Morning. Our customers build parts-washing machines, and they keep asking for a six-axis handling robot with a gripper that they can put between their pallet conveyor and the washer. Conveyor and washer can stand on any side, so it has to turn right round. It carries 50 kg on the tool face, gripper included, at 2,050 mm reach to the wrist. The parts are round steel, 110 to 130 mm across, up to 350 mm long and 35 kg, held by one end. A part mustn't drop if the air fails. We'd sell about 1,500 a year.

It has to work in spray and detergent: IP67 for forearm and wrist, IP54 for the rest. I need at least 150°/s on the three main axes, 220 on the next two and 320 on the last, and it should come back to a point within 0.1 mm. Keep it under 650 kg, and its foot with the sockets within 700 × 650 mm. Their floor plates already have four M20 threads on 410 × 460 mm, and the fitters lift it in by crane. The tool face must be ISO 9409-1-100-6-M8, since they swap tools. There's 400 V three-phase and 6 bar air; mean draw is to stay at 2.5 kW. The control cabinet with its amplifiers exists, so leave that out.

We're a foundry and machine shop with our own assembly. We have no gear grinder, so tooth grinding goes outside, and the only machine with the travel for a piece over a metre long is the router.

The designer's answer:

**What 50 kg at two metres asks of the shoulder**

A 350 mm part held by its end has its centre about 480 mm ahead of the wrist centre. With the gripper included I take the whole 50 kg at 450 mm. That gives 50 × 9.81 × 0.45 = 221 N m at the wrist, and about 233 with the hand's own weight.

I split the reach into 150 mm from turning axis to shoulder, 870 for the lower arm, and a forearm of 1,016 that lies 170 above the elbow axis: 150 + 870 + √(1,016² + 170²) = 2,050. Stretched level, the load sits 2.35 m from the shoulder and asks 1,150 N m. I estimate another 1,700 for the links, so 2,850 in all. A 26 N m motor through 133 to 1 at 85% gives 2,940, and I rate the axis at 2,900. That leaves 50 N m, and this small margin makes me count every kilogram further out.

A balancer would relieve the shoulder, but it adds mass and another thing to keep out of the spray. On that estimate the motor just manages without it, so I leave it out. The brake holds 35 × 133 = 4,655 N m when the arm waits.

**Three motors behind the elbow**

The short way to drive the last two axes is to put their motors in the wrist. Weight hardly decides: two motors weigh 7.4 kg, and the shafts that spare me them out there nearly 5. But each motor is 80 mm square and 175 long, would stand nearest the spray, and would drag its power and encoder cables round with the forearm. All three wrist motors therefore sit on one plate at the elbow, behind the forearm. One turns the whole forearm through gears and a hollow reducer. The second drives a tube inside the forearm, and the third a 15 mm shaft inside that tube. Spiral mitre gears turn both drives round the corner in the wrist, and three spur gears in the yoke's left cheek carry the last one forward.

These motors give 3.2 N m. Through 109, 111 and 81 to 1 at 85% that is 297, 303 and 220 N m, and I rate the axes at 260, 260 and 160. The worst static load of 233 fits the first two; the last sees little, since gripper and part lie on its axis. The elbow's 12 N m motor gives 12 × 132 × 0.85 = 1,346 N m against about 1,060.

All six joints have cycloidal reducers, whose own bearings carry the joint; only the wrist's bend has another bearing opposite. At 2,050 mm, 0.1 mm is ten seconds of arc, so I want little backlash near the joint.

The inner shaft runs at up to 4,900 rpm when all three wrist axes move. By estimate it whirls at 9,000, with bearings at its middle and front. It floats 1.5 mm each way between two splined couplings, so motor and wrist pull straight off.

**Iron below, aluminium beyond**

The lower arm is a ductile-iron box. Aluminium in the same section would bend about 2.4 times as far, and everything beyond it would swing with that. The iron is in the 1,700 above, and much of it lies round the shoulder axis, where it costs no torque. Beyond the elbow axis it's the other way round. The forearm's plain tube, 120 mm across, 7 thick and 434 long, weighs 2.9 kg in A356 and would weigh 7.7 in iron. That is 66 N m at the shoulder, more than I have left. With the arm at rest the aluminium tube sees about 700 N m at its root, or 11 MPa; peak loads and notches have still to be worked out. Elbow, gear case, forearm and yoke are A356 in T6. The wrist housing stays ductile iron, because a 56 mm bore leaves only 7.5 mm of wall in its neck.

At this volume sand casting suits all these links. All but the open yoke have rooms inside, which cores can form, and they ask for draft, machining stock and openings to clear those cores. The lower arm is milled on the router from both sides. Whether that cuts iron to the seats' H7 has to be tried on a casting. T6 treatment goes outside. The spur gears' pitch lines run at up to 15 m/s or a little more at the rated axis speeds, so they are hobbed with stock from 16MnCr5, case-hardened, ground in the bore here and sent out for their flanks. The turret's hood is vacuum-formed ABS, 3 mm thick, since it only keeps water off two motors.

**Turning right round, and the lines that turn with it**

A fixed stop takes up its own width, so it can't allow a whole turn. I stand a tilting pawl in a block on the base. A dog on the turret throws it over on the way past, and is stopped a few degrees beyond half a turn either way.

Sixteen lines rise through the hollow first joint: motor power and encoders, a hand cable, two air tubes and an earth. Eleven go on up inside the lower arm and through the elbow joint. Outside they would catch on the washer's door, though the loop from the turret round to the shoulder's outer side has to lie open. The bundle is 37 mm across in a 55 mm pipe, 45% full, so it can turn. It lies free for 1,060 mm and is clamped at mid-range: ±220° over that length is 208° a metre, against 360 for torsion cable. At the first joint the shorter bundle has 810 mm for 180°, or 222° a metre.

**Holding a wet part without air**

I buy a parallel gripper with an 80 mm cylinder and a 2,000 N closing spring. Cylinder and spring push 5,000 N together; the wedge loses 30%, which leaves 1,750 N a jaw. Each finger has a 120° V with four hardened, serrated pads. At a friction of 0.45 the four flanks of both fingers hold 4 × 1,010 × 0.45 = 1,820 N along the part, which weighs 343. The spring alone still holds 730. A check valve in the gripper's own port also traps the closing air if a tube bursts.

A part held level also tips, and most easily with the jaws at its sides. There the V's slope and friction turn the spring's 700 N a jaw into 700 × 0.89 / 0.64 = 970 N up or down. The pads stand 96 mm apart along the part, and its centre lies 120 ahead of their middle, so the spring alone holds 970 × 96 / 120 = 776 N, over twice the 343. Fingers of 90 mm would have their pads 56 apart and 140 from the centre. They would hold 390, and lean on trapped air that leaks away in time. So the fingers are 130 long. Their closing force acts 75 mm ahead of the jaw instead of 55, which loads its guide with 131 N m instead of 96, and I order the gripper for fingers of that length.

Valves and junction box sit on a plate at the elbow's right side. A conduit takes tubes and sensor leads over the forearm.

**Putting it together**

Base, pipe and first reducer come first, then turret, shoulder reducer, lower arm and elbow. The two long shafts are built into the forearm's reducer on the bench. The wrist is a finished unit that slides onto two splines and is held by eight screws. The three wrist motors come out rearward under one cover, the shoulder motor brings its reducer's input shaft with it, and every gear room can be greased from outside.

**Against the brief**

Two changes asked for below, to the lifting points and the elbow's roof, are still missing from the model that follows, and none may be released without them.

- 50 kg at 2,050 mm: to be tested. The margin at the shoulder is 2% on estimated link weights. The links must be weighed first: above 1,750 N m they need a stronger motor or the balancer.
- Speeds: met in short moves, at 175, 250 and 355°/s against 150, 220 and 320, with the motors at up to 3,890 rpm of 4,000 and 4,880 of 5,000. The large reducers' heat in steady running is to be tested.
- Whole turn: met, 180° each way, with the stop at 184°.
- Repeatability of 0.1 mm: to be tested.
- Mass: met, at an estimated 569 kg of 650.
- Foot: met, 600 × 550 mm over the battery box, within 700 × 650 and on the given bolts. The shoulder's peak of 7,000 N m pulls hardest with the arm over a corner: 7,000 / 4 × √(1/0.205² + 1/0.23²) = 11.4 kN on one bolt, from that moment alone; the first axis's twist must be added, and the sum set against the strength of the plates' threads.
- Tool face, 400 V and 6 bar: met, with six M8 on 100 mm, a 63 mm recess, an 8 mm pin hole, and motors and gripper for that supply.
- IP67 and IP54: to be tested. Wrist and forearm flanges have O-rings, the covers gaskets. Detergent: not shown. We must ask which they use, and soak paint, rubber and the adapter's bare aluminium in it.
- 2.5 kW: to be tested.
- Part sizes: met across, 104 to 136 mm. A part must be 110 long to reach all the pads; the customers' shortest has to be asked. At 130 across, the open pads clear the part by less than 4 mm, and their edges stand only 120 apart, so the hand has to come on along the part and not from the side.
- Air failure: to be tested wet, since it rests on my friction of 0.45. With that the spring alone holds a part twice over at rest, hanging or level. How hard the arm may brake then must be worked out.
- Lifting: not yet met. Four eyes in the foot take a spreader frame 1,100 mm square, but the centre of mass lies above them, so straps must steady the arm. A forgotten strap would let it tip, so the eyes must give way to a bolted-on lifting frame that takes the slings more than 520 mm higher, above the centre of mass, and clear of turret, hood, arm and harness. It has to leave the floor bolts free and come off once they are tight, because the arm swings through there. Its shape and sections have to be worked out.

Three more weak spots stay open, besides a fourth, the elbow's roof. The forearm reducer's bearings take 1,660 N m. Full load with every drive at its peak would pass that, so the controller's ramps and the brakes' stops must respect it; even then I estimate ±53 MPa at the elbow's roof, where about 60 is the fatigue limit. A crack there would drop forearm and load, so that roof must be cast thicker, and the motor 2 mm below it moved to make room; by how much has to be worked out and proved in a fatigue test, and each kilogram takes some 9 of the shoulder's last 50 N m. Elbow and wrist axes have no hard stops, only the controller's limits, which must be safety-rated, or stops added. And the conduit can't follow two turns, so with the gripper fitted the forearm keeps to one turn and the wrist's range is cut as well; how far must be calculated and put to the customers.

design.py (build123d, millimetres) builds the pieces and their assembly, and ends with product, the parts list, where each made piece names the folder of its shop programs. Its other words: bodies: what moves as one, the first standing still; joins: how the copies of a body hold; joints: a tree, each at 0 in the pose drawn; stops: copies that meet at the end of a range; couples: gears, screws, belts and cables; followers: pushed along until they touch; cables: drawn only; order: each copy with the way it comes from, and how far; show: about six seconds of the product at work; stands: false if it is held, hung or bolted down; mounted: what a wall, door or bench holds; pushed: stays until it is moved on; yearly: how many are made in a year; spec: the ratings, loads, sizes and flows of such a product; drives: what moves each axis; tools: tool points with their payload; tolerances: datums, sizes and fits that matter, by piece. Part 1 of 5:

FILE: design.py
"""Six-axis handling robot, 50 kg at 2050 mm reach, with dress pack and gripper.

Links are drawn with the lower arm upright and the forearm level: x forward, y left, z up.
Base and turret have their origin on the floor, the lower arm on J2, elbow and forearm on J3
(the forearm raised to its own axis), and the wrist at its centre. Round pieces lie along their own z."""

import functools
import math
from collections import namedtuple
from types import SimpleNamespace as Sizes

from build123d import *


def polar(radius, angle, centre=(0, 0)):
    return (centre[0] + radius * math.cos(math.radians(angle)), centre[1] + radius * math.sin(math.radians(angle)))


def ring(radius, count, start=0, centre=(0, 0)):
    return [polar(radius, start + 360 * k / count, centre) for k in range(count)]


def grid(us, vs):
    return [(u, v) for u in us for v in vs]


def oblong(u0, u1, v0, v1, r):
    return [(u0, v0, r), (u1, v0, r), (u1, v1, r), (u0, v1, r)]


def centred(width, height, r, centre=(0, 0)):
    return oblong(centre[0] - width / 2, centre[0] + width / 2, centre[1] - height / 2, centre[1] + height / 2, r)


def square(centre, side, r):
    return centred(side, side, r, centre)


# Machined features. way: the side that the tool comes from; levels lie along that axis, points in the two others.
Flat = namedtuple("Flat", "way level corners rise", defaults=[10])
Seat = namedtuple("Seat", "way top floor d points lead", defaults=[[(0, 0)], 0])  # with a lead-in it is an H7 fit
Holes = namedtuple("Holes", "way level points d depth kind head pitch", defaults=["through", None, None])
Undercut = namedtuple("Undercut", "way level width d points orbit", defaults=[[], 0])  # bolt seats behind a flange
Round = namedtuple("Round", "outer inner edge groove", defaults=[[], 0.5, None])  # steps and groove: (diameter, from, to); edge: chamfer
Keyway = namedtuple("Keyway", "shaft start length")
Spline = namedtuple("Spline", "module teeth start end")

# ---------------------------------------------------------------- standards
PITCH = {3: 0.5, 4: 0.7, 5: 0.8, 6: 1, 8: 1.25, 10: 1.5, 12: 1.75, 16: 2}
CAP_HEAD = {3: (5.5, 2.5), 4: (7, 3), 5: (8.5, 4), 6: (10, 5), 8: (13, 6), 10: (16, 8), 12: (18, 10), 16: (24, 14)}
BUTTON_HEAD = {5: (9.5, 2.75, 3), 6: (10.5, 3.3, 4), 8: (14, 4.4, 5)}
END_WASHER = {5: (5.3, 15, 1), 6: (6.4, 19, 3), 8: (8.4, 28, 4), 12: (13, 38, 6)}
CAPTIVE_WASHER = {8: (14, 1.5), 10: (20, 2)}
EYE = Sizes(m=16, shank=27, collar=35, collar_h=12, outside=63, inside=35, height=62)  # DIN 580
KEY = {12: (4, 4, 2.5, 1.8), 14: (5, 5, 3, 2.3), 22: (6, 6, 3.5, 2.8), 25: (5, 5, 3, 2.3), 32: (10, 8, 5, 3.3), 35: (5, 5, 3, 2.3)}  # DIN 6885: width, height, depth in shaft, in hub; the hollow shafts take 5 x 5
BEARING = {"6001": (12, 28, 8), "6005": (25, 47, 12), "6702": (15, 21, 4), "6801": (12, 21, 5), "6802": (15, 24, 5), "6807": (35, 47, 7), "6808": (40, 52, 7), "6907": (35, 55, 10)}
DOWEL = {6: 12, 8: 20}  # diameter: length
PLAY, TIGHT = 0.04, 0.02  # off a pilot or a shaft that slips in; interference of a bearing ring that is pressed
DRAFT = math.tan(math.radians(1))
DRILL_POINT = math.tan(math.radians(20))
EASE = 0.12  # the play of large milled seats, which only carry
SEAL_OVERSIZE = 0.08  # of a lip seal's case, the least of ISO 6194
CORD, FINE_CORD = 2.5, 1.5
GROOVE = {CORD: (2, 3.3), FINE_CORD: (1.2, 2)}  # depth and width: an O-ring is squeezed 20% and fills 74%
GASKET, GASKET_GAP = 1, 0.8  # as cut, and under its cover
BOTH_WAYS = [(-110, 110 * DRAFT), (0, 0), (110, 110 * DRAFT)]  # draft from a parting in the middle


def seal_groove(bore, level):
    depth, width = GROOVE[CORD]
    return (bore - 2 * depth, level - width / 2, level + width / 2)


def sealed_seat(way, level, pilot, depth, cord, points=((0, 0),)):
    """The seat of a pilot, and the recess for the O-ring at its root."""
    inward, (recess, width) = -int(way[0] + "1"), GROOVE[cord]
    return [Seat(way, level, level + inward * recess, pilot + 2 * width, points), Seat(way, level + inward * recess, level + inward * depth, pilot, points, 0.3)]


def motor_seat(way, level, size, depth, points):
    return sealed_seat(way, level, size.pilot, depth, FINE_CORD, points)


def shifted(points, centre):
    return [(centre[0] + u, centre[1] + v) for u, v in points]


def pin_hole(way, level, d, spot, centre=(0, 0), kind="ream"):
    """For the dowel that clocks a flange; the mating face has a radial slot, so that its pilot alone centres it."""
    return Holes(way, level, shifted([spot], centre), d, DOWEL[d] / 2 + 1, kind)


def pin_slot(way, level, d, radius):
    depth = DOWEL[d] / 2 + 1
    return Flat(way, level - int(way[0] + "1") * depth, oblong(radius - d / 2 - 1, radius + d / 2 + 1, -(d + PLAY) / 2, (d + PLAY) / 2, d / 2), depth + 0.5)


def zero_hole(way, level, spot):
    """Each joint has one on either link. They line up at the axis's zero, and take the two pins of the mastering gauge."""
    return Holes(way, level, [spot], 5, 5, "jig ream")


def grease_port(way, level, spot, d, depth):
    """A thread for an M10x1 plug, and the drilling that leads on from it."""
    return [Holes(way, level, [spot], 10, 10, "tap", pitch=1), Holes(way, level, [spot], d, depth)]


# ---------------------------------------------------------------- axes and pose
J2_X, J2_Z, ARM_LENGTH, J4_Z, FOREARM_LENGTH, HAND_LENGTH = 150, 565, 870, 170, 1016, 175
LEAN, DIP, ROLL, BEND, TWIST = 8, 17, 35, 14, -34
SHOULDER, HEAD, J4_AXIS = (J2_X, J2_Z), (0, ARM_LENGTH), (0, J4_Z)

# ---------------------------------------------------------------- gear pairs
J1_GEARS = Sizes(module=2.5, pinion=26, wheel=102, angle=225)
J3_GEARS = Sizes(module=2, pinion=21, wheel=75, angle=12)
WRIST_GEARS = Sizes(module=1.5, pinion=42, wheel=82, angle=62)
CHEEK_GEARS = Sizes(module=1.5, pinion=22, wheel=32, angle=0)
# The spur gears run at up to 15 m/s. They are hobbed to the full tooth thickness, case-hardened, ground in the bore, and then go out to a gear grinder,
# who takes the backlash off their flanks to ISO 1328 grade 5. They are drawn as they come back.
BACKLASH = 0.06  # of the module, on each gear
for pair in (J1_GEARS, J3_GEARS, WRIST_GEARS, CHEEK_GEARS):
    pair.centres = pair.module * (pair.pinion + pair.wheel) / 2
J5_MITRE = Sizes(module=2, teeth=26, face=9, bore=25, back=28, hub=38, boss=30, length=47.5, screw=38)
J6_MITRE = Sizes(module=1.5, teeth=24, face=7, bore=12, back=20, hub=22, boss=14.5, length=29.5, screw=23.5)
SPIRAL, MESHING_TRAVEL, MESHING_TURN = 35, 5, 4  # the mitre gears' spiral angle; over the last millimetres into mesh a gear turns by so many degrees
SHIM = 0.5  # behind each mitre gear, picked from 0.2 to 0.8 to set its backlash
J1_MOTOR = polar(J1_GEARS.centres, J1_GEARS.angle)
J3_MOTOR = polar(J3_GEARS.centres, J3_GEARS.angle)
J4_MOTOR = polar(WRIST_GEARS.centres, WRIST_GEARS.angle, J4_AXIS)
J5_MOTOR = polar(WRIST_GEARS.centres, 180 - WRIST_GEARS.angle, J4_AXIS)
IDLER_X, CROSS_X = CHEEK_GEARS.centres, 2 * CHEEK_GEARS.centres

# ---------------------------------------------------------------- servo motors: z = 0 on the flange; sockets: thread, level, radius
BIG = Sizes(name="Main motor", side=174, flange=16, corner=232, circle=100, bolt=12, pilot=114.3, pilot_h=4, body=185, lid=10, length=230, cap=100,
            shaft=32, shoulder=5, tip=48, end=12, power=(23, -160, 89), encoder=(12, -212, 52))
MID = Sizes(name="Elbow motor", side=130, flange=12, corner=164, circle=72.5, bolt=8, pilot=110, pilot_h=4, body=148, lid=7, length=173, cap=66,
            shaft=22, shoulder=5, tip=31, end=8, power=(23, -128, 66), encoder=(12, -165, 35))
SMALL = Sizes(name="Wrist motor", side=80, flange=10, corner=104, circle=45, bolt=5, pilot=70, pilot_h=4, body=125, lid=6, length=175, cap=56,
              shaft=14, shoulder=14, tip=42, end=6, power=(16, -143, 30), encoder=(12, -165, 30))
SOCKET_LENGTH, PLUG = 8, {23: (28, 44), 16: (20, 32), 12: (15, 32)}

# ---------------------------------------------------------------- cycloidal reducers
# z = 0 on the carrier's face, which lies at level; seals: levels on the case; face_seals: bore and cord.
# case_pin, out_pin and way: radius and angle of the two dowels, and of the grease way through the carrier.
J1 = Sizes(level=150, ratio=34, carrier=290, length=112, bore=124, lip=92, body=330, case=(14, 112), flange_d=390, flange=(65, 100), seals=[104], face_seals=[(160, CORD), (260, CORD)],
           case_m=12, case_bolts=[polar(181, a) for a in (40, 60, 75, 90, 105, 120, 140, 190, 255, 270, 285, 300, 330, 345)], case_tapped=True,
           out_m=16, out_bolts=ring(112, 12), heads=66, pin=8, case_pin=(181, 0), out_pin=(112, 45), way=(112, 15))
J2 = Sizes(level=178, ratio=133, carrier=280, length=112, bore=62, lip=0, body=320, case=(13, 115), flange_d=370, flange=(78, 108), seals=[111.5], face_seals=[(150, CORD)],
           case_m=12, case_bolts=ring(173, 20, 9), case_tapped=False,
           out_m=16, out_bolts=[polar(112, group + 17 * k) for group in (30, 150, 270) for k in range(-2, 3)], heads=0, pin=8, case_pin=(173, 0), out_pin=(112, 210), way=(112, 330))
J3 = Sizes(level=166, ratio=37, carrier=164, length=76, bore=72, lip=67, body=190, case=(10, 74), flange_d=240, flange=(29, 54), seals=[60], face_seals=[],
           case_m=10, case_bolts=ring(108, 12, -3), case_tapped=False, out_m=10, out_bolts=ring(64, 12, 15), heads=0, pin=8, case_pin=(108, 102), out_pin=(64, 180), way=(64, 0))
J4 = Sizes(level=268, ratio=56, carrier=132, length=70, bore=60, lip=0, body=152, case=(8, 72), flange_d=194, flange=(41, 61), seals=[66], face_seals=[(65, CORD)],
           case_m=8, case_bolts=ring(87, 12, 15), case_tapped=False, out_m=8, out_bolts=ring(42, 12, 15), heads=0, pin=6, case_pin=(87, 180), out_pin=(56, 0), way=(56, 180))
J5 = Sizes(level=-51, ratio=57, carrier=112, length=55, bore=32, lip=0, body=145, case=(11, 50), flange_d=190, flange=(27, 41), seals=[22, 45.5], face_seals=[(104, FINE_CORD)],
           case_m=8, case_bolts=ring(86, 16), case_tapped=False, out_m=8, out_bolts=ring(45, 10), heads=43, pin=6, case_pin=(86, 11), out_pin=(45, 18), way=(25, 270))
J6 = Sizes(level=153, ratio=81, carrier=86, length=46, bore=28, lip=0, body=104, case=(5, 48.5), flange_d=136, flange=(25, 43), seals=[45.8], face_seals=[(32, FINE_CORD)],
           case_m=8, case_bolts=[polar(60, a + b) for a in (45, 135, 225, 315) for b in (-10, 10)], case_tapped=False,
           out_m=8, out_bolts=ring(23.5, 8), heads=0, pin=6, case_pin=(60, 180), out_pin=(35, 0), way=None)
GREASE_WAY, WAY_SEAL, SEALED_WAYS = 8, 10, (J2, J3, J4)  # the O-ring's bore, and where a way crosses a dry face
J1_INPUT = Round([(122, 50, 114), (150, 114, 124), (110 - PLAY, 124, 130)], [(94, 50, 130)])
J2_INPUT = Round([(60, 28, 143)], [(13, 28, 100), (32, 100, 143)])
J3_GEAR_PILOT = 74
J3_INPUT = Round([(78, 44, 78), (110, 78, 86), (J3_GEAR_PILOT - PLAY, 86, 90)], [(68, 44, 90)])
J4_INPUT = Round([(58, 10, 115), (76, 115, 131), (47 - PLAY, 131, 135)], [(43, 10, 135)])
J5_INPUT = Round([(25 - PLAY, -29, -3), (30, -3, 58)])
J6_INPUT = Round([(26, 6, 42), (12 - PLAY, 42, 57)])
J5_INPUT_KEY, J6_INPUT_KEY = Keyway(25, -26, 20), Keyway(12, 43, 12)
J1_GEAR_BOLTS, J3_GEAR_BOLTS, J4_GEAR_BOLTS = ring(67, 6), ring(47, 6), ring(32, 6)
J1_INPUT_CUTS = [Holes("+Z", 124, J1_GEAR_BOLTS, 8, 10, "tap through")]
J3_INPUT_CUTS = [Holes("+Z", 86, J3_GEAR_BOLTS, 6, 8, "tap through")]
J4_INPUT_CUTS = [Holes("+Z", 131, J4_GEAR_BOLTS, 5, 12, "tap")]

# ---------------------------------------------------------------- base
FOOT_X, FOOT_Y, FOOT_WAIST, FOOT_H, BASE_H, PANEL_X = 267.5, 275, 222, 28, 156, -264
BASE_FOOT = [(FOOT_WAIST, 110, 60), (FOOT_X, 170, 30), (FOOT_X, FOOT_Y, 40), (165, FOOT_Y, 30), (110, FOOT_WAIST, 60), (-110, FOOT_WAIST, 60), (-165, FOOT_Y, 30), (-FOOT_X, FOOT_Y, 40)]
BASE_FOOT += [(x, -y, r) for x, y, r in reversed(BASE_FOOT)]
BASE_DRUM = [(0, 10), (219, 10), (219, 27), (209, 34, 8), (196, 128, 40), (176, 160), (0, 160)]
BASE_ROOM = [(0, -40), (196, -40), (198, -4), (180, 120, 24), (0, 120)]
BASE_TUNNEL, TUNNEL_ROOM = oblong(-269, -100, -148, 148, 13), oblong(-250, -100, -122, 122, 10)
BASE_RIB = Sizes(front=206, y=(-14, 44), top=149, port=136)
ANCHORS, LOCATING_HOLES, FOOT_RELIEF = grid((-205, 205), (-230, 230)), grid((-205, 205), (-180, 180)), 3
# The robot is lifted with the arm 43 degrees back and the forearm folded to it, by four eyes from a spreader frame 1100 square, which keeps the slings off hood and harness.
# Any two eyes carry it. Its centre of mass lies 520 above them, so straps from the frame to arm and forearm keep it upright. Fork brackets take the same threads
LIFTING = Sizes(points=grid((-155, 155), (-230, 230)), boss=40, seat=46)
TUNNEL_ROOF, BASE_SADDLES, CLAMP_SCREWS = 128, [(-150, 8), (-150, -72)], grid((-30, 30), (0,))
BASE_HOLES = [Holes("-Z", TUNNEL_ROOF, [(x, y + u) for x, y in BASE_SADDLES for u, _ in CLAMP_SCREWS], 6, 10, "tap")]
PANEL_SCREWS, PANEL_OPENING = grid((-134, -45, 45, 134), (25, 131)), oblong(-116, 116, 34, 122, 11)
# J1 stop: a dog on the turret throws a pawl over in its block, so that J1 has a whole turn and is stopped at 184 degrees each way.
STOP = Sizes(x=-233, thick=50, half=105, height=80, pivot=24, bolts=grid((0,), (-86, 86)), swing=35)
PAWL = Sizes(t=20, width=30, length=100, pin=16)
DOG = Sizes(front=238, half=20, foot=254)
PAWL_OUTLINE, PAWL_CUTS = oblong(-PAWL.width / 2, PAWL.width / 2, -PAWL.width / 2, PAWL.length + PAWL.width / 2, PAWL.width / 2 - 0.1), [Holes("+Z", PAWL.t, [(0, 0)], PAWL.pin + 0.5, PAWL.t)]
PAWL_FLOOR, PAWL_APEX = STOP.thick / 2 - PAWL.t - 4, (0, STOP.pivot - (PAWL.width / 2 + 0.3) / math.sin(math.radians(STOP.swing)))
STOP_CUTS = [Flat("+X", PAWL_FLOOR, [(*p, 12) for p in (PAWL_APEX, polar(126, 90 - STOP.swing, PAWL_APEX), polar(126, 90 + STOP.swing, PAWL_APEX))], 25),
             Holes("+X", PAWL_FLOOR, [(0, STOP.pivot)], 12, PAWL_FLOOR + STOP.thick / 2, "tap through"), Holes("+Z", STOP.height, STOP.bolts, 17.5, STOP.height)]
STOP_PAD = [Flat("+Z", BASE_H, oblong(-340, -190, -160, 160, 0)), Holes("+Z", BASE_H, shifted(STOP.bolts, (STOP.x, 0)), 16, 28, "tap through")]
BASE_PINS = [pin_hole("+Z", J1.level, J1.pin, polar(*J1.out_pin))]
J1_PORT = grease_port("+X", BASE_RIB.front + 0.2, (polar(*J1.way)[1], BASE_RIB.port), GREASE_WAY, BASE_RIB.front - polar(*J1.way)[0])
BASE_CUTS = [Flat("-Z", 0, oblong(-260, 260, -300, 300, 0)), Holes("-Z", 0, LOCATING_HOLES, 9, FOOT_H),
             Seat("+Z", 166, BASE_H, 420), Seat("+Z", BASE_H, J1.level, J1.carrier + EASE, lead=1), Seat("+Z", J1.level, 144, 101), Seat("+Z", 144, 118, 90, lead=1),
             Holes("+Z", J1.level, J1.out_bolts, 16, 30, "tap through"), Holes("+Z", FOOT_H, ANCHORS, 24, FOOT_H, head=(46, 2)),
             Holes("+Z", LIFTING.seat + 2, LIFTING.points, EYE.m, EYE.shank + 5, "tap", (LIFTING.boss + 4, 2)),
             *BASE_PINS, Holes("+Z", J1.level, [polar(*J1.way)], 10, J1.level - BASE_RIB.port + 5), *J1_PORT, zero_hole("+X", J1_PORT[0].level, (0, BASE_RIB.port)),
             Flat("-X", PANEL_X, oblong(-310, 310, -40, 190, 0)), Flat("-X", -240, PANEL_OPENING, 30), Holes("-X", PANEL_X, PANEL_SCREWS, 6, 10, "tap")]
PANEL = Sizes(outline=oblong(-144, 144, 16, 140, 6), t=4, air=[(40, 48), (40, 78)], earth=(40, 104), battery=(92, 78), battery_screws=grid((92,), (42, 114)))
# Cut-outs and screws of the heavy-duty bulkhead housings 24B (power) and 10B (signals); pins: diameter and places
POWER_SOCKET = Sizes(centre=(-54, 103), flange=(140, 43), cutout=(112, 35), screws=grid((-65, 65), (-16, 16)),
                     pins=[(4, grid((-37, -22), (-10, 0, 10))), (2.5, grid((-10, -4, 4, 10, 19, 25), (-8, 0, 8))), (1.6, grid((33, 37, 41), (-9, -3, 3, 9)))])
SIGNAL_SOCKET = Sizes(centre=(-54, 53), flange=(93, 43), cutout=(65, 35), screws=grid((-41.5, 41.5), (-16, 16)), pins=[(1.6, grid(range(-18, 19, 6), range(-10, 11, 4)))])
PANEL_WINDOWS = [centred(*socket.cutout, 2, socket.centre) for socket in (POWER_SOCKET, SIGNAL_SOCKET)]
CONNECTOR_SCREWS = [p for socket in (POWER_SOCKET, SIGNAL_SOCKET) for p in shifted(socket.screws, socket.centre)]
PANEL_CUTS = [Holes("+Z", PANEL.t, CONNECTOR_SCREWS + PANEL.battery_screws, 4, PANEL.t, "tap through"), Holes("+Z", PANEL.t, [PANEL.earth], 6, PANEL.t, "tap through"),
              Holes("+Z", PANEL.t, PANEL.air, 16, PANEL.t, "tap through", pitch=1)]
J1_PIPE = Round([(90 + 3 * TIGHT, -14, 0), (100, 0, 5.9), (J1.lip - 0.2, 5.9, 14), (90 - PLAY, 14, 189)], [(80, -14, 37), (78, 37, 138), (80, 138, 189)], 1, seal_groove(J1.lip, 9.3))

# ---------------------------------------------------------------- turret and hood
TABLE_Z, TABLE_TOP, SKIRT_R, J1_SEAT, J1_SEAL = 305, 327, 206, 335, 304
TURRET_FACE = J1.level + J1.flange[1]
WALL_Y, J2_SEAT, BOSS_R = (33, 67), 30, 195
J2_FACE = J2.level - J2.flange[1]
TURRET_WALL = [(-268, TABLE_Z + 1, 0), (272, TABLE_Z + 1, 0), (336, 510, 0), (J2_X, 700, 0), (40, 706, 0), (-105, 652, 200), (-268, 578, 60)]
TURRET_TABLE = [(-226, 50, 8), (-226, -238, 75), (238, -238, 75), (238, 50, 8)]
GUSSETS = [(216, -170, 470), (112, -50, 465)]  # x, toe, top
WALL_BOSSES = [polar(180, a, SHOULDER) for a in (72, 108)]
CABLE_WINDOW, TURRET_PLUGS, SADDLE = (-48, 380), [(-96, 96)], (-48, 146)
SADDLE_H, TOOLING_HOLES = 24, [polar(181, a) for a in (33, 147, 178, 315)]
# J2 stop: 3 degrees past each end of its range the arm's skirt meets a buffer, which is backed by a lug on wall and table
BUFFER = Sizes(angles=(216, 274), radius=208, y=98, size=(32, 60), height=40, plate=6, screws=grid((0,), (-20, 20)))
BUFFER_AT = [Pos(J2_X, BUFFER.y, J2_Z) * Rot(0, -angle, 0) * Rot(flip, 0, 0) * Pos(BUFFER.radius, 0, -BUFFER.height) for angle, flip in zip(BUFFER.angles, (180, 0))]
BUFFER_CUTS = [Holes("+Z", 0, BUFFER.screws, 6, 12, "tap")]
J2_OUTLET, WALL_SADDLE = (J2_X, J2_Z + 149), (23, 385)
HOOD = Sizes(outline=[(-245, 200, 60), (257, 200, 60), (257, 680, 48), (14, 680, 200), (-245, 562, 62)], end=-243, edge=22, draft=3, t=3, flange=20, hem=309)
HOOD_SCREWS = [(175, 694), (-110, 639), (-258, 500), (-258, 340), (270, 600), (270, 420)]
HOOD_PLUG, HOOD_HOLE = (-52, -30), 10
J1_MOTOR_BOLTS, J2_MOTOR_BOLTS = ring(BIG.circle, 4, 0, J1_MOTOR), ring(BIG.circle, 4, 45, SHOULDER)
J2_CASE_BOLTS = shifted(J2.case_bolts, SHOULDER)
TURRET_PINS = [pin_hole("-Z", TURRET_FACE, J1.pin, polar(*J1.case_pin)), pin_hole("+Y", J2_FACE, J2.pin, polar(*J2.case_pin), SHOULDER)]
SADDLE_SCREWS = shifted(CLAMP_SCREWS, SADDLE)
TURRET_CUTS = [Seat("-Z", TURRET_FACE - 8, TURRET_FACE, 440), Seat("-Z", TURRET_FACE, TURRET_FACE + 14, J1.body + EASE, lead=1),
               Seat("+Z", J1_SEAT + 6, J1_SEAT, 250, [J1_MOTOR]), *motor_seat("+Z", J1_SEAT, BIG, 5, [J1_MOTOR]), Seat("+Z", J1_SEAT - 5, 267, 76, [J1_MOTOR]),
               Seat("-Z", 298, J1_SEAL, 130), Seat("-Z", J1_SEAL, J1_SEAL + 8, 110, lead=1), Seat("-Z", J1_SEAL + 8, J1_SEAT, 93),
               Holes("-Z", TURRET_FACE, TOOLING_HOLES, 9, TABLE_TOP - TURRET_FACE), Holes("+Z", J1_SEAT, J1_MOTOR_BOLTS, 12, 22, "tap"),
               Holes("+Z", TABLE_TOP, J1.case_bolts, 13.5, TABLE_TOP - TURRET_FACE, head=(20, 37)),
               Flat("+Z", TABLE_TOP - 1, oblong(SADDLE[0] - 44, SADDLE[0] + 44, SADDLE[1] - 16, SADDLE[1] + 16, 11)), Holes("+Z", TABLE_TOP - 1, SADDLE_SCREWS, 6, 12, "tap"),
               Holes("+Z", TABLE_TOP, TURRET_PLUGS, 10, 26, "tap through", (18, 1), 1),
               Seat("+Y", J2_FACE + 6, J2_FACE, 382, [SHOULDER]), Seat("+Y", J2_FACE, J2_FACE - 8, J2.body, [SHOULDER], 1),
               Seat("+Y", J2_FACE - 8, J2_SEAT - 4, BIG.pilot, [SHOULDER], 0.5), Holes("+Y", J2_FACE, J2_CASE_BOLTS, 12, 40, "tap through"),
               *TURRET_PINS, Seat("+Y", J2_FACE - 8, J2_FACE - 14, 32, [(J2_X, J2_OUTLET[1] - 8)]), Holes("-Y", WALL_Y[0], [J2_OUTLET], 10, 24, "tap", (16, 1), 1),
               Flat("-Y", J2_SEAT, oblong(0, 300, 473, 700, 0), 6), motor_seat("-Y", J2_SEAT, BIG, 5, [SHOULDER])[0],
               Holes("-Y", 22, WALL_BOSSES, 12, 20, "tap"), Holes("-Y", WALL_Y[0], HOOD_SCREWS, 6, 12, "tap"),
               Holes("-Y", J2_SEAT, J2_MOTOR_BOLTS, 12, 22, "tap"), Flat("-Y", -237, oblong(-260, 260, 260, 370, 0))]
TURRET_HOLES = [Holes("-Y", WALL_Y[0], shifted(CLAMP_SCREWS, WALL_SADDLE), 6, 12, "tap"), zero_hole("+X", DOG.front - 0.5, (0, 270)), zero_hole("+Z", J2_Z + BOSS_R, (J2_X, 56))]

# ---------------------------------------------------------------- lower arm
ARM_BACK, ARM_PARTING, ARM_WALL, ARM_LID = 250, 228, 9, 252
# z, rear and front edge of the inner face, its y, rear and front edge at the back
ARM_ROWS = [(20, -140, 112, 150, -146, 124), (120, -124, 100, 118, -130, 112), (205, -100, 84, 120, -110, 102), (255, -87, 80, 131, -104, 99), (310, -75, 78, 137, -98, 96),
            (690, -75, 77, 137, -93, 93), (780, -100, 84, 139, -112, 102), (860, -104, 100, 152, -114, 112)]
ARM_ROOM_ROWS = [(100, -90, 80, 207), (178, -90, 78, 200), (192, -88, 74, 134), (310, -67, 69, 146), (690, -67, 68, 146), (725, -76, 71, 148), (770, -84, 74, 191), (830, -88, 84, 191)]
HUB_R, HEAD_R, HUB_FLOOR, HEAD_FLOOR, HUB_MOUTH, HEAD_MOUTH = 175, 125, 200, 186, 128, 77
ARM_SKIRT = Sizes(r=215, y=80, rear=-33, front=38)
ARM_LUG = [(78, [(74, 292, 5), (88, 184, 5), (107, 174, 5), (122, 292, 5)]), (ARM_PARTING, [(52, 298, 8), (52, 180, 8), (120, 160, 8), (134, 298, 8)])]
ELBOW_LUG = [(120, [(-102, 800, 2), (-84, 738, 2), (-70, 760, 2)]), (165, [(-112, 835, 4), (-80, 668, 4), (-50, 770, 4)]), (ARM_PARTING, [(-113.5, 838, 4), (-81, 662, 4), (-48, 770, 4)])]
HUB_LID_SCREWS, HEAD_LID_SCREWS = ring(138, 6), ring(87, 6)
HUB_SADDLE, HEAD_SADDLE, SADDLE_SPACER, ARM_EARTH = (0, 64), (0, ARM_LENGTH - 55), 11, (0, -72)
GUIDE = Sizes(height=12, floor=5, cove=40, crown=25)  # an open saddle: it keeps the harness off the carrier's bolts, and lets it turn and slide
J3_LINER, J3_SEAL, J3_PIPE_FLANGE = Sizes(bore=55, outside=60, flange=64), Sizes(shaft=65, bore=75, width=8), 72
ARM_EYE = Holes("+Z", ARM_LENGTH + HEAD_R + 1, [(0, 176)], 12, 24, "tap")  # the arm hangs upright from a DIN 580 eye while it is fitted
HUB_PLUGS = ring(42, 4, 45)  # the hub's tooling holes open into the grease, and are plugged
ARM_TOOLING_HOLES, ARM_RECESS = HUB_PLUGS + ring(42.5, 4, 45, HEAD), 54
J3_OUT_BOLTS, HEAD_RECESS = shifted(J3.out_bolts, HEAD), J3.level - 7
ARM_PINS = [pin_hole("-Y", J2.level, J2.pin, polar(*J2.out_pin), kind="jig ream"), pin_hole("-Y", J3.level, J3.pin, polar(*J3.out_pin), HEAD, "jig ream")]
# Grease goes in at the rims of hub and head, through the carriers, and out beside the motors
J2_PORT_AT, J2_PORT = Rot(0, -J2.way[1], 0), grease_port("+X", HUB_R - 1.5, (189, 0), GREASE_WAY, HUB_R - J2.way[0] - 2.5)
J3_PORT = grease_port("+X", HEAD_R - 1.5, (176, ARM_LENGTH), GREASE_WAY, HEAD_R - J3.way[0] - 2.5)
ARM_CUTS = [Seat("+Y", ARM_LID + 6, ARM_LID, 360), Seat("+Y", ARM_LID + 6, ARM_LID, 260, [HEAD]),
            Seat("+Y", HUB_FLOOR + 8, HUB_FLOOR, 2 * HUB_MOUTH - 2), Seat("+Y", HEAD_FLOOR + 8, HEAD_FLOOR, 2 * HEAD_MOUTH - 2, [HEAD]),
            Flat("+Y", 200, oblong(-45, 45, -200, 3 - HUB_R, 11), 50), Seat("-Y", 169, J2.level, J2.carrier + EASE, lead=1),
            Seat("-Y", HEAD_RECESS, J3.level, J3.carrier, [HEAD], 1), Seat("-Y", J3.level, J3.level + 5, J3_PIPE_FLANGE, [HEAD], 0.5), Seat("-Y", J3.level + 5, HEAD_FLOOR + 1, J3_LINER.flange + 2, [HEAD])]
ARM_LID_SCREWS = HUB_LID_SCREWS + shifted(HEAD_LID_SCREWS, HEAD)
ARM_HOLES = [Holes("+Y", ARM_LID, ARM_LID_SCREWS, 6, 16, "tap through"), Holes("-Y", J2.level, J2.out_bolts, 17.5, HUB_FLOOR - J2.level),
             Holes("+Y", HUB_FLOOR - 2, HUB_PLUGS, 10, 19, "tap through", pitch=1), Holes("+Y", HUB_FLOOR, [*shifted(CLAMP_SCREWS, HUB_SADDLE), ARM_EARTH], 6, 12, "tap"),
             Holes("-Y", J3.level, J3_OUT_BOLTS, 11, HEAD_FLOOR - J3.level), Holes("+Y", HEAD_FLOOR, shifted(CLAMP_SCREWS, HEAD_SADDLE), 6, 12, "tap"), *ARM_PINS,
             Holes("-Y", J2.level, [polar(*J2.way)], 10, 15, "jig"), Holes("-Y", J3.level, [polar(*J3.way, HEAD)], 10, 14, "jig"), *J3_PORT, ARM_EYE,
             zero_hole("+Z", ARM_SKIRT.r + 0.3, (0, 95)), zero_hole("+X", HEAD_R - 1.8, (159, ARM_LENGTH))]
ARM_JIG_CUTS = [Holes("+Y", HUB_FLOOR, ARM_TOOLING_HOLES[:4], 9, 22), Holes("+Y", HEAD_FLOOR, ARM_TOOLING_HOLES[4:], 9, 20)]
J3_PIPE = Round([(J3_PIPE_FLANGE - PLAY, -5, -0.1), (J3.lip - 0.2, -0.1, 8), (J3_SEAL.shaft - PLAY, 8, 112)], [(J3_LINER.outside, -5, 112)], groove=seal_groove(J3.lip, 3.3))
LID_T, HUB_LID, HEAD_LID, GROMMET_HOLE = 5, 296, 196, 64

# ---------------------------------------------------------------- elbow housing and its covers
ELBOW_SIDE, ELBOW_FRONT, ELBOW_PARTING, J3_SEAT = 112, 95, 76, 50
SLOPE, SLOPE_FOOT = 41, (-170, 0, 82)
SLOPE_AT = Pos(*SLOPE_FOOT) * Rot(0, -SLOPE, 0)
ELBOW_BELLY = [(-143, -30, 60), (-110, -73, 45), (-48, -78, 200), (174, -62, 9), (177, 93, 9)]
ELBOW_OUTLINE = [(-166, 88, 9), (-167, 66, 30), *ELBOW_BELLY, (98, 93, 25), (98, 318, 6)]  # the wide fillet at the root of the nose's roof lies under the gear case
ELBOW_RELIEF = [(ELBOW_PARTING + 2, [(-200, -10), (-152, -22, 8), (-108, -95), (-200, -95)]), (ELBOW_SIDE, [(-200, -4), (-108, -27, 8), (-67, -95), (-200, -95)])]
ELBOW_ROOM = [(-157, 66, 8), (-135, -27, 50), (-105, -65, 36), (-48, -70, 100), (167, -54, 8), (169, 87, 8), (62, 87, 6), (62, 258, 6)]
ELBOW_MOUTH = [(-138, 56, 14), (-120, -18, 30), (-52, -52, 40), (20, -48, 40), (161, -48, 14), (161, 87, 14), (20, 87, 40), (-76, 110, 20)]
ELBOW_DRUM = [(0, 8), (70, 8), (119, ELBOW_PARTING - 4, 12), (118, 115), (0, 115)]
DRUM_RIBS = (-104, -62)
SIDE_COVER = Sizes(outline=[(-166, 72, 14), *ELBOW_BELLY, (99, 93, 30), (66, 108, 30), (16, 112, 80), (-87, 140, 16)], depth=18, wall=4)
SIDE_SCREWS = [(-153, 66), (-84, 126), (58, 97), (130, -55), (35, -61), (-57, -66), (-132, -26)]
LUG_T, LUG_SCREW, LUG_FIXING = 8, (137, 39), [(166, 20), (166, 58)]
COVER_LUG = [(128, 31, 5), (159, 13, 4), (170.5, 13, 2), (170.5, 65, 2), (159, 65, 4), (128, 47, 5)]
LUG_CUTS = [Holes("+Z", LUG_T, [LUG_SCREW], 8, LUG_T, "tap through"), Holes("+Z", LUG_T, LUG_FIXING, 5.5, LUG_T)]
MOTOR_COVER = Sizes(flange=oblong(5, 344, -111, 111, 12), t=6, foot=(78, 334, 95.5), top=(137, 194, 93), height=110, wall=4)
MOTOR_HATCH = 72  # where the opening begins on the slope
MOTOR_GASKET_WINDOW = oblong(MOTOR_HATCH, 326, -88, 88, 10)
SIDE_GASKET_WINDOW = [*ELBOW_MOUTH[:3], (20, -46, 40), (161, -46, 14), (161, 11, 2), (171.5, 11, 2), (171.5, 67, 2), (161, 67, 2), *ELBOW_MOUTH[5:]]
MOTOR_COVER_SCREWS = [(15, 0), *grid((15, 62, 108, 160, 220, 285), (-103, 103))]
CASE_BOLTS, CASE_DOWELS = grid((-100, 100), (112, 225, 270)), [(-100, 160), (100, 190)]
J3_MOTOR_BOLTS, ELBOW_NOSE = ring(MID.circle, 4, 225, J3_MOTOR), 179
J3_OUTLET = Holes("+X", ELBOW_NOSE, [(66, J3_MOTOR[1])], 10, 11, "tap", (16, 2), 1)
ELBOW_PINS = [pin_hole("+Y", ELBOW_SIDE, J3.pin, polar(*J3.case_pin))]
ELBOW_SADDLE = Sizes(y=24, radius=58, angle=120)
ELBOW_SADDLE_SCREWS = [polar(u, ELBOW_SADDLE.angle - 90, polar(ELBOW_SADDLE.radius, ELBOW_SADDLE.angle)) for u, _ in CLAMP_SCREWS]
ELBOW_HOLES = [Holes("-Y", ELBOW_SADDLE.y, ELBOW_SADDLE_SCREWS, 6, 12, "tap"), zero_hole("+X", ELBOW_NOSE - 1, (100, 0))]
DRESS_POSTS, OUTLETS = [(10, 146), (48, 128), (48, 162)], [(20, 188), (46, 192), (41, 215)]
ELBOW_FACE = Flat("+X", ELBOW_FRONT, oblong(-160, 160, 96.5, 370, 0), 26)
ELBOW_CUTS = [Flat("-Y", -ELBOW_SIDE, oblong(-220, 230, -130, 370, 0)), Flat("-Y", J3_SEAT, square(J3_MOTOR, 133, 25.5), 6),
              Seat("-Y", J3_SEAT, 83.5, 56, [J3_MOTOR]), Seat("-Y", 83.5, 91.5, 34, [J3_MOTOR]), *motor_seat("-Y", J3_SEAT, MID, 4.5, [J3_MOTOR]),
              Holes("-Y", J3_SEAT, J3_MOTOR_BOLTS[1:], 8, 15, "tap"), Holes("-Y", J3_SEAT, J3_MOTOR_BOLTS[:1], 8, 14, "tap through"),
              J3_OUTLET, Holes("+X", ELBOW_NOSE, J3_OUTLET.points, GREASE_WAY, 59), *ELBOW_PINS,
              Holes("-Y", -ELBOW_SIDE, SIDE_SCREWS, 8, 14, "tap"), Holes("-Y", -ELBOW_SIDE, LUG_FIXING, 5, 8.5, "tap"),
              Holes("-Y", -ELBOW_SIDE, DRESS_POSTS, 8, 12, "tap through"), Holes("-Y", -ELBOW_SIDE, OUTLETS[:1], 16, 12, "tap through", pitch=1.5),
              Holes("-Y", -ELBOW_SIDE, OUTLETS[1:], 16, 12, "tap through", pitch=1),
              Seat("+Y", ELBOW_SIDE + 6, ELBOW_SIDE, 270), Seat("+Y", ELBOW_SIDE, 88, J3.body, lead=1), Seat("+Y", 88, 61, 162),
              Seat("+Y", 61, 53, J3_SEAL.bore, lead=0.5), Seat("+Y", 53, 45, J3_SEAL.shaft + 4), Holes("+Y", ELBOW_SIDE, J3.case_bolts, 10, 22.5, "tap"),
              ELBOW_FACE, Holes("+X", ELBOW_FRONT, CASE_BOLTS, 10, 25.5, "tap"), Holes("+X", ELBOW_FRONT, CASE_DOWELS, 8, 12, "ream")]
SLOPE_CUTS = [Flat("+Z", 0, oblong(-40, 400, -160, 160, 0)), Holes("+Z", 0, MOTOR_COVER_SCREWS, 6, 12, "tap")]
SIDE_COVER_CUTS = [Flat("-Z", 0, oblong(-220, 230, -130, 190, 0)), Seat("-Z", -1, LUG_T - GASKET_GAP, 28, [LUG_SCREW]), Holes("-Z", 0, SIDE_SCREWS + [LUG_SCREW], 9, SIDE_COVER.depth)]
MOTOR_COVER_CUTS = [Flat("-Z", 0, oblong(-40, 390, -160, 160, 0)), Holes("-Z", 0, MOTOR_COVER_SCREWS, 6.6, MOTOR_COVER.t)]

# ---------------------------------------------------------------- wrist gearbox
PLATE_T, CASE_BACK, CASE_SHELF, CASE_FRONT, CASE_NECK, NECK_R = 12, 107, 126, 156, 182, 88
J4_FACE = J4.level - J4.flange[1]
CASE_OUTLINE = [(-111, 98, 8), (111, 98, 8), (111, 304, 26), (-111, 304, 26)]
CASE_BODY = [(-64, 100, 60), (64, 100, 60), (92, 296, 43), (-92, 296, 43)]
WRIST_MOTORS, CASE_PLUGS = [J4_MOTOR, J5_MOTOR, J4_AXIS], grid((-48, 48), (272,))
WRIST_MOTOR_BOLTS = [p for centre in WRIST_MOTORS for p in ring(SMALL.circle, 4, 45, centre)]
PLATE_CUTS = [*motor_seat("-Z", 0, SMALL, PLATE_T + 0.5, WRIST_MOTORS), Holes("-Z", 0, WRIST_MOTOR_BOLTS, 5, 7.5, "tap"), Holes("-Z", 0, CASE_DOWELS, 8, PLATE_T, "ream through")]
CASE_PINS = [pin_hole("+X", J4_FACE, J4.pin, polar(*J4.case_pin), J4_AXIS)]
CASE_CUTS = [Flat("-X", CASE_BACK, oblong(-160, 160, 50, 350, 0)), Holes("-X", CASE_BACK, CASE_DOWELS, 8, 13, "ream"),
             Seat("+X", J4_FACE + 6, J4_FACE, 230, [J4_AXIS]), Seat("+X", J4_FACE, J4_FACE - 12, J4.body, [J4_AXIS], 1),
             Holes("+X", J4_FACE, shifted(J4.case_bolts, J4_AXIS), 8, 17, "tap"), *CASE_PINS, zero_hole("+Y", 96.7, (J4_FACE - 8, J4_Z)),
             Holes("+X", CASE_SHELF, CASE_BOLTS, 11, CASE_SHELF - CASE_BACK, head=(23, 1)), Holes("+X", CASE_FRONT, CASE_PLUGS, 10, 8, "tap through", (16, 1), 1)]
J1_PINION = Round([(50, 5, 38), (70, 38, 65)], [(32, 5, 49), (39, 49, 65)])
J1_WHEEL = Round([(260, 124, 144)], [(110, 124, 134), (210, 134, 144)])
J3_PINION = Round([(34, 5, 12), (46, 12, 32)], [(22, 5, 32)])
J3_WHEEL = Round([(154, 86, 102)], [(J3_GEAR_PILOT, 86, 94), (120, 94, 102)])
WRIST_PINION = Round([(66, 0, 14), (30, 14, 29)], [(14, 0, 29)])
J4_WHEEL = Round([(126, 131, 143), (52, 143, 144.5)], [(47 - TIGHT, 131, 142), (44, 142, 144.5)])
J5_WHEEL = Round([(52, 100, 110), (126, 110, 122), (38.6, 122, 126)], [(35, 100, 126)])
# The J5 tube is located by its rear bearing, between the J4 gear's lip and the reducer's spigot. The nose bearing is tight on the tube, against a shoulder;
# its outer ring follows the forearm's growth under a wave spring, which keeps it from turning and from walking forward.
# The J6 shaft runs inside the tube in two bearings, the middle one in rubber. Its rear end is carried by the motor's coupling alone, so that a motor 0.17 off its axis
# presses on the spline with 5 N. It floats 1.5 each way between two splined couplings, so that motor and wrist pull straight off. Shaft and tube whirl at 9000 rpm, and run to 4900.
# Splines and seal lands are hard, 52 HRC or more. The two front splines are packed with molybdenum grease, and shut in between the sealed bearings and the wrist.
TUBE_END, SHAFT_SEAL, SHAFT_BEARING, STEADY, FLOAT, COUPLING_X = FOREARM_LENGTH - 169, 174, 750, 450, 1.5, (ELBOW_FRONT + SMALL.shoulder, 757.5)
NOSE_BEARING, NOSE_FLOAT = TUBE_END - BEARING["6907"][2], 2
NOSE_SPRING = Sizes(bore=48, outside=54.4, strip=0.5, turns=3, waves=4, free=12, fitted=6, bite=0.2)
J5_SOCKET = Spline(1, 28, TUBE_END - 32, TUBE_END)
J5_RELIEF = (31, J5_SOCKET.start - 6, J5_SOCKET.start)  # where the spline's cutter runs out
TUBE_BORE = (23, SHAFT_SEAL, SHAFT_BEARING - FLOAT)
J5_TUBE = Round([(35, 100, 133), (38, 133, NOSE_BEARING), (35 + TIGHT, NOSE_BEARING, TUBE_END)],
                [(25, 100, SHAFT_SEAL), TUBE_BORE, (24 + PLAY / 2, TUBE_BORE[2], J5_RELIEF[1]), (27, J5_RELIEF[1], TUBE_END)],
                groove=(37.9, J4.level, J4.level + 22))  # ground land for the lip seal
J5_TUBE_KEY, J5_WHEEL_SCREW = Keyway(35, 103, 18), 105
J6_SPLINE, J6_SHAFT_KEY = Spline(0.5, 21, 138.5, 156), Keyway(14, COUPLING_X[1] + 3, 22)
J6_SHAFT = Round([(11.5, J6_SPLINE.start, 164), (15 - PLAY, 164, COUPLING_X[1]), (14 - PLAY, COUPLING_X[1], COUPLING_X[1] + 28)], groove=(9, J6_SPLINE.end, 164))
COUPLING, COUPLING_SOCKET, COUPLING_KEYWAY, COUPLING_SCREW = Round([(23, 0, 46)], [(14, 0, 30), (10, 30, 46)], 0.8), J6_SPLINE._replace(start=30, end=46), (14, 0, 26.5, 0.1), 14
COUPLING_CUTS = [Holes("+X", 11.5, [(0, COUPLING_KEYWAY[2])], 6, 5.2), Holes("-X", -11.5, [(0, COUPLING_SCREW)], 4, 5, "tap through")]  # the keyway runs out into the cross hole
J1_WHEEL_CUTS = [Holes("+Z", 134, J1_GEAR_BOLTS, 9, 10)]
J3_WHEEL_CUTS = [Holes("+Z", 94, J3_GEAR_BOLTS, 6.6, 8)]
J4_WHEEL_CUTS = [Holes("+Z", 143, J4_GEAR_BOLTS, 5.5, 12, head=(9.5, 5.5))]
J5_WHEEL_CUTS = [Holes("-X", -26, [(0, J5_WHEEL_SCREW)], 5, 9, "tap through")]

# ---------------------------------------------------------------- forearm
HUB_FACE, HUB_WEB, FOREARM_END, FOREARM_R, HUB_PILOT, WRIST_PILOT = 298, J4.level + 14, 860, 60, 110, 80
FOREARM_HUB = Round([(150, J4.level - 5, HUB_FACE), (HUB_PILOT - EASE, HUB_FACE, 303.5)], [(J4.carrier, J4.level - 5, J4.level), (42, J4.level, HUB_WEB - 7), (52, HUB_WEB - 7, HUB_WEB), (100, HUB_WEB, 303.5)], 0.8)
FOREARM_SKIN = [(0, 290), (75, 290), (75, 313, 2), (FOREARM_R, 314), (FOREARM_R, 748, 60), (46, 792, 30), (46, 842, 2), (68, 844, 2), (68, 868), (0, 868)]
FOREARM_CORE = [(0, 250), (49, 252), (49, 320), (53, 330, 10), (53, 745, 50), (39, 790, 30), (39, 820, 8), (24, 832), (24, 905), (0, 906)]
FOREARM_CIRCLE, WRIST_CIRCLE = 67.5, 59
FOREARM_BOLTS = ring(FOREARM_CIRCLE, 12, 15)
WRIST_BOLTS = [polar(WRIST_CIRCLE, a + b) for a in (45, 135, 225, 315) for b in (-9, 9)]
HOLDER_X, HOLDER_PAD, HOLDER_SCREW, CONDUIT_Z, CONDUIT_D = (374, 716), 65, 20, 86, 27
SWIVEL_X, SWIVEL_PAD, SWIVEL_Z = 298, 73, 100
HOLDER_SCREWS = [(x + s, 0) for x in HOLDER_X for s in (-HOLDER_SCREW, HOLDER_SCREW)]
SWIVEL_SCREWS = grid((SWIVEL_X - 24,), (-9, 9))

FOREARM_CUTS = [Seat("-X", HUB_FACE - 8, HUB_FACE, 190), *sealed_seat("-X", HUB_FACE, HUB_PILOT, 6, FINE_CORD), Undercut("-X", 312, 6, 63, orbit=FOREARM_R + 32), Holes("-X", HUB_FACE, FOREARM_BOLTS, 9, 14),
                Seat("+X", FOREARM_END + 8, FOREARM_END, 176), *sealed_seat("+X", FOREARM_END, WRIST_PILOT, 8, CORD), Seat("+X", FOREARM_END - 8, NOSE_BEARING - NOSE_FLOAT, 55, lead=0.5),
                Undercut("+X", 845, 10, 63, ring(79, 4, 45)), Holes("+X", FOREARM_END, WRIST_BOLTS, 9, 15), pin_slot("-X", HUB_FACE, 6, FOREARM_CIRCLE), pin_slot("+X", FOREARM_END, 6, WRIST_CIRCLE),
                *[Flat("+Z", HOLDER_PAD, oblong(x - 44, x + 44, -30, 30, 11), 6) for x in HOLDER_X], Holes("+Z", HOLDER_PAD, HOLDER_SCREWS, 5, 7.5, "tap")]
HUB_PINS = [pin_hole("-Z", J4.level, J4.pin, polar(*J4.out_pin)), pin_hole("+Z", HUB_FACE, 6, (FOREARM_CIRCLE, 0))]
J4_PORT = grease_port("-X", -75, (0, J4.level + 8), 6, 75 - J4.way[0])  # turned to the bottom, it drains the wrist gearbox
HUB_CUTS = [Holes("+Z", HUB_WEB, J4.out_bolts, 9, 14), Holes("+Z", HUB_FACE, FOREARM_BOLTS, 8, 18, "tap"), *HUB_PINS,
            Holes("-Z", J4.level, [polar(*J4.way)], GREASE_WAY, 11.5), *J4_PORT, zero_hole("+X", 75, (0, J4.level + 10)),
            Flat("+Y", SWIVEL_PAD, oblong(-40, 40, 235, 320, 0), 4), Holes("+Y", SWIVEL_PAD, [(y, x) for x, y in SWIVEL_SCREWS], 5, 8, "tap")]

# ---------------------------------------------------------------- wrist
WRIST_BACK = FOREARM_END - FOREARM_LENGTH
WRIST_FLANGE = [(0, WRIST_BACK - 6), (68, WRIST_BACK - 6), (68, -135, 3), (50, -122, 10), (33, -112), (0, -112)]
NECK_ROWS = [(-128, 51, 47), (-118, 47, 39), (-106, 45.5, 36), (-60, 45.5, 35.5), (-10, 43, 34.5)]  # x, half width, half height
WRIST_BARREL = [(0, -60), (62, -60), (62, -31, 3), (37, -27, 4), (37, 52), (0, 52)]
WRIST_PINS = [pin_hole("-X", WRIST_BACK, 6, (WRIST_CIRCLE, 0)), pin_hole("-Y", J5.level, J5.pin, polar(*J5.out_pin))]
STUB_SCREWS, J5_PORT = ring(34, 4, 45), Holes("-Z", -43, [(0, 0)], 10, 13, "tap through", pitch=1)
NECK_THREAD, BARREL_PAD = Holes("+Z", 39, [(-112, 0)], 5, 5.5, "tap"), Sizes(outline=oblong(-15, 15, 6, 34, 5), top=43)
WRIST_CUTS = [Seat("-X", WRIST_BACK - 8, WRIST_BACK, 176), Seat("-X", WRIST_BACK, WRIST_BACK + 5, WRIST_PILOT + 0.5), Seat("-X", WRIST_BACK + 5, -64, 56, lead=0.5),
              Holes("-X", WRIST_BACK, WRIST_BOLTS, 8, 16, "tap"), Holes("-X", WRIST_BACK + 5, STUB_SCREWS, 4, 9, "tap"), *WRIST_PINS, J5_PORT, NECK_THREAD, zero_hole("-Z", -37, (0, 39)),
              Seat("-Y", -62, -54, 160), Seat("-Y", -54, J5.level, J5.carrier, lead=0.5), Holes("-Y", J5.level, J5.out_bolts, 8, 14, "tap"),
              Seat("+Y", 52, 46, 96), Seat("+Y", 46, 32, 52 - TIGHT, lead=0.5), Seat("+Y", 32, 26, 48)]
YOKE_R, YOKE_SIDE, YOKE_FACE, CHEEK_FLOOR, SLEEVE_BORE = 99, 78, 110, 57, 41
YOKE_FORK = [(-110, -82), (114, -82, 3), (114, 82, 3), (-60, 82), (-60, 48), (100, 48), (100, -56), (-110, -56)]
YOKE_BRIDGE = [(114, -75), (114, 69), (50, 69), (50, -25, 3), (65, -25, 3), (65, -75)]
YOKE_WEDGE = [(48, 0, 27), (96, -68, 4), (120, -68, 0), (120, 68, 0), (96, 68, 4)]
YOKE_CHEEK = [(-48, -48, 46), (YOKE_FACE, -50, 10), (YOKE_FACE, 50, 10), (-48, 48, 46)]
BRIDGE_BOLTS = [p for p in J5.case_bolts if p[0] > YOKE_BRIDGE[-1][0]]
CHEEK_POCKET = oblong(-24, 104, -33, 33, 11)
CHEEK_SCREWS, EAR_Z = [(-36, 0), *grid((-5, 45, 86), (-41, 41))], 26
YOKE_BOSS = Sizes(centre=(90, 50), d=24, top=70)
CHEEK_PLUGS = [(20, 24), (61, -24)]
J6_PORT, J6_PORT_FLOOR = (90, 12), 46  # a sunk plug in the bridge's top, and its twin underneath
YOKE_PINS = [pin_hole("-Y", -YOKE_SIDE, J5.pin, polar(*J5.case_pin)), pin_hole("+X", YOKE_FACE, J6.pin, polar(*J6.case_pin))]
CHEEK_CUTS = [Holes("+Z", LID_T, CHEEK_PLUGS, 10, LID_T, "tap through", pitch=1)]
YOKE_CUTS = [Flat("-Y", -YOKE_SIDE, oblong(-150, 160, -150, 150, 0)), Seat("-Y", -YOKE_SIDE, -56, J5.body, lead=1),
             Holes("-Y", -YOKE_SIDE, BRIDGE_BOLTS, 8, 22.5, "tap"), Holes("-Y", -YOKE_SIDE, [p for p in J5.case_bolts if p not in BRIDGE_BOLTS], 8, 22, "tap through"),
             Flat("+Y", YOKE_SIDE, oblong(-100, 160, -100, 100, 0)), Flat("+Y", CHEEK_FLOOR, CHEEK_POCKET, 22),
             Seat("+Y", CHEEK_FLOOR, 46, SLEEVE_BORE, lead=0.5), Seat("+Y", CHEEK_FLOOR, -20, SLEEVE_BORE, [(CROSS_X, 0)], 0.5),
             Holes("+Y", CHEEK_FLOOR, [(IDLER_X, 0)], 5, 9, "tap through", (16, 1.5)), Holes("+Y", CHEEK_FLOOR, grid((0,), (-EAR_Z, EAR_Z)), 5, 9, "tap through"),
             Holes("+Y", CHEEK_FLOOR, grid((CROSS_X,), (-EAR_Z, EAR_Z)), 5, 9.5, "tap"), Holes("+Y", YOKE_SIDE, CHEEK_SCREWS, 5, 9, "tap"),
             Flat("+X", YOKE_FACE, oblong(-130, 130, -120, 120, 0)), Seat("+X", YOKE_FACE, YOKE_FACE - 6, J6.body, lead=0.5), Seat("+X", YOKE_FACE - 6, 88, 42),
             Holes("+X", YOKE_FACE, J6.case_bolts, 8, 19, "tap"), *YOKE_PINS, zero_hole("-Z", -48.6, (0, 55)), zero_hole("-Z", -68, (104, 0)),
             *(cut for way, s in (("+Z", 1), ("-Z", -1)) for cut in (Seat(way, 70 * s, J6_PORT_FLOOR * s, 19, [J6_PORT]), *grease_port(way, J6_PORT_FLOOR * s, J6_PORT, GREASE_WAY, 31)))]
CAP_OUTSIDE = [(93, 0), (93, 3.5), (92.5, 4), (78, 4), (76, 14), (66, 24), (64, 25)]
CAP_INSIDE = [(73, 0), (J5.body / 2, 0.5), (J5.body / 2, 10), (62, 19)]
CAP_PLUG = (8, -6)
CAP_CUTS = [Holes("+Z", 4, J5.case_bolts, 9, 4), Holes("+Z", 25, [CAP_PLUG], 10, 6, "tap through", pitch=1)]
SLEEVE_BACK = TUBE_END + NOSE_SPRING.fitted - FOREARM_LENGTH
J5_STUB_SEAL, J6_STUB_SEAL = (42, -68, -60), (19, -195, -189.5)  # seats of the lip seals that keep the wrist's grease in
J5_SLEEVE = Round([(WRIST_PILOT - PLAY, SLEEVE_BACK, -151), (56 - PLAY, -151, -49)], [(47 - TIGHT, SLEEVE_BACK, -148), (38, -148, J5_STUB_SEAL[1]), J5_STUB_SEAL, (47 - TIGHT, -60, -49)], groove=seal_groove(56, -135))
J5_SLEEVE_CUTS = [Holes("-Z", SLEEVE_BACK, STUB_SCREWS, 4.5, 12, head=(8, 6.5))]
J5_STUB_SPLINE, J6_STUB_SPLINE = J5_SOCKET._replace(start=-200, end=-182), J6_SPLINE._replace(start=-229, end=-212)
J5_STUB = Round([(30, -200, -160), (25, -160, -30)], [(21, -200, -195), J6_STUB_SEAL, (16, J6_STUB_SEAL[2], -35), (21, -35, -30)], 0.3, (25, J5_STUB_SPLINE.end, -168))
J6_STUB = Round([(11.5, J6_STUB_SPLINE.start, -204), (12, -204, -15)], [], 0.5, (9, J6_STUB_SPLINE.end, -204))
J5_STUB_KEY, J6_STUB_KEY, CIRCLIP_GROOVE = Keyway(25, -47, 10), Keyway(12, -29, 12), (11.5, -201.1, -200)
CROSS_SLEEVE = Round([(40 - TIGHT, 31, 47), (SLEEVE_BORE - PLAY, 47, CHEEK_FLOOR), (63, CHEEK_FLOOR, 61)], [(28, 31, 38), (24, 38, 53), (28, 53, 61)], groove=seal_groove(SLEEVE_BORE, 52))
CROSS_SHAFT = Round([(12, 15, 38), (15, 38, 53), (12, 53, 71.5)], [], 0.3)
EARS = grid((0,), (-EAR_Z, EAR_Z))
CROSS_SLEEVE_CUTS = [*(Flat("+Z", CHEEK_FLOOR - 0.5, oblong(*xs, -45, 45, 0), 5) for xs in ((-60, -21), (21, 60))), Holes("+Z", 61, EARS, 5.5, 4)]
CROSS_SHAFT_CUTS = [Holes("+Z", 71.5, [(0, 0)], 5, 10, "tap")]
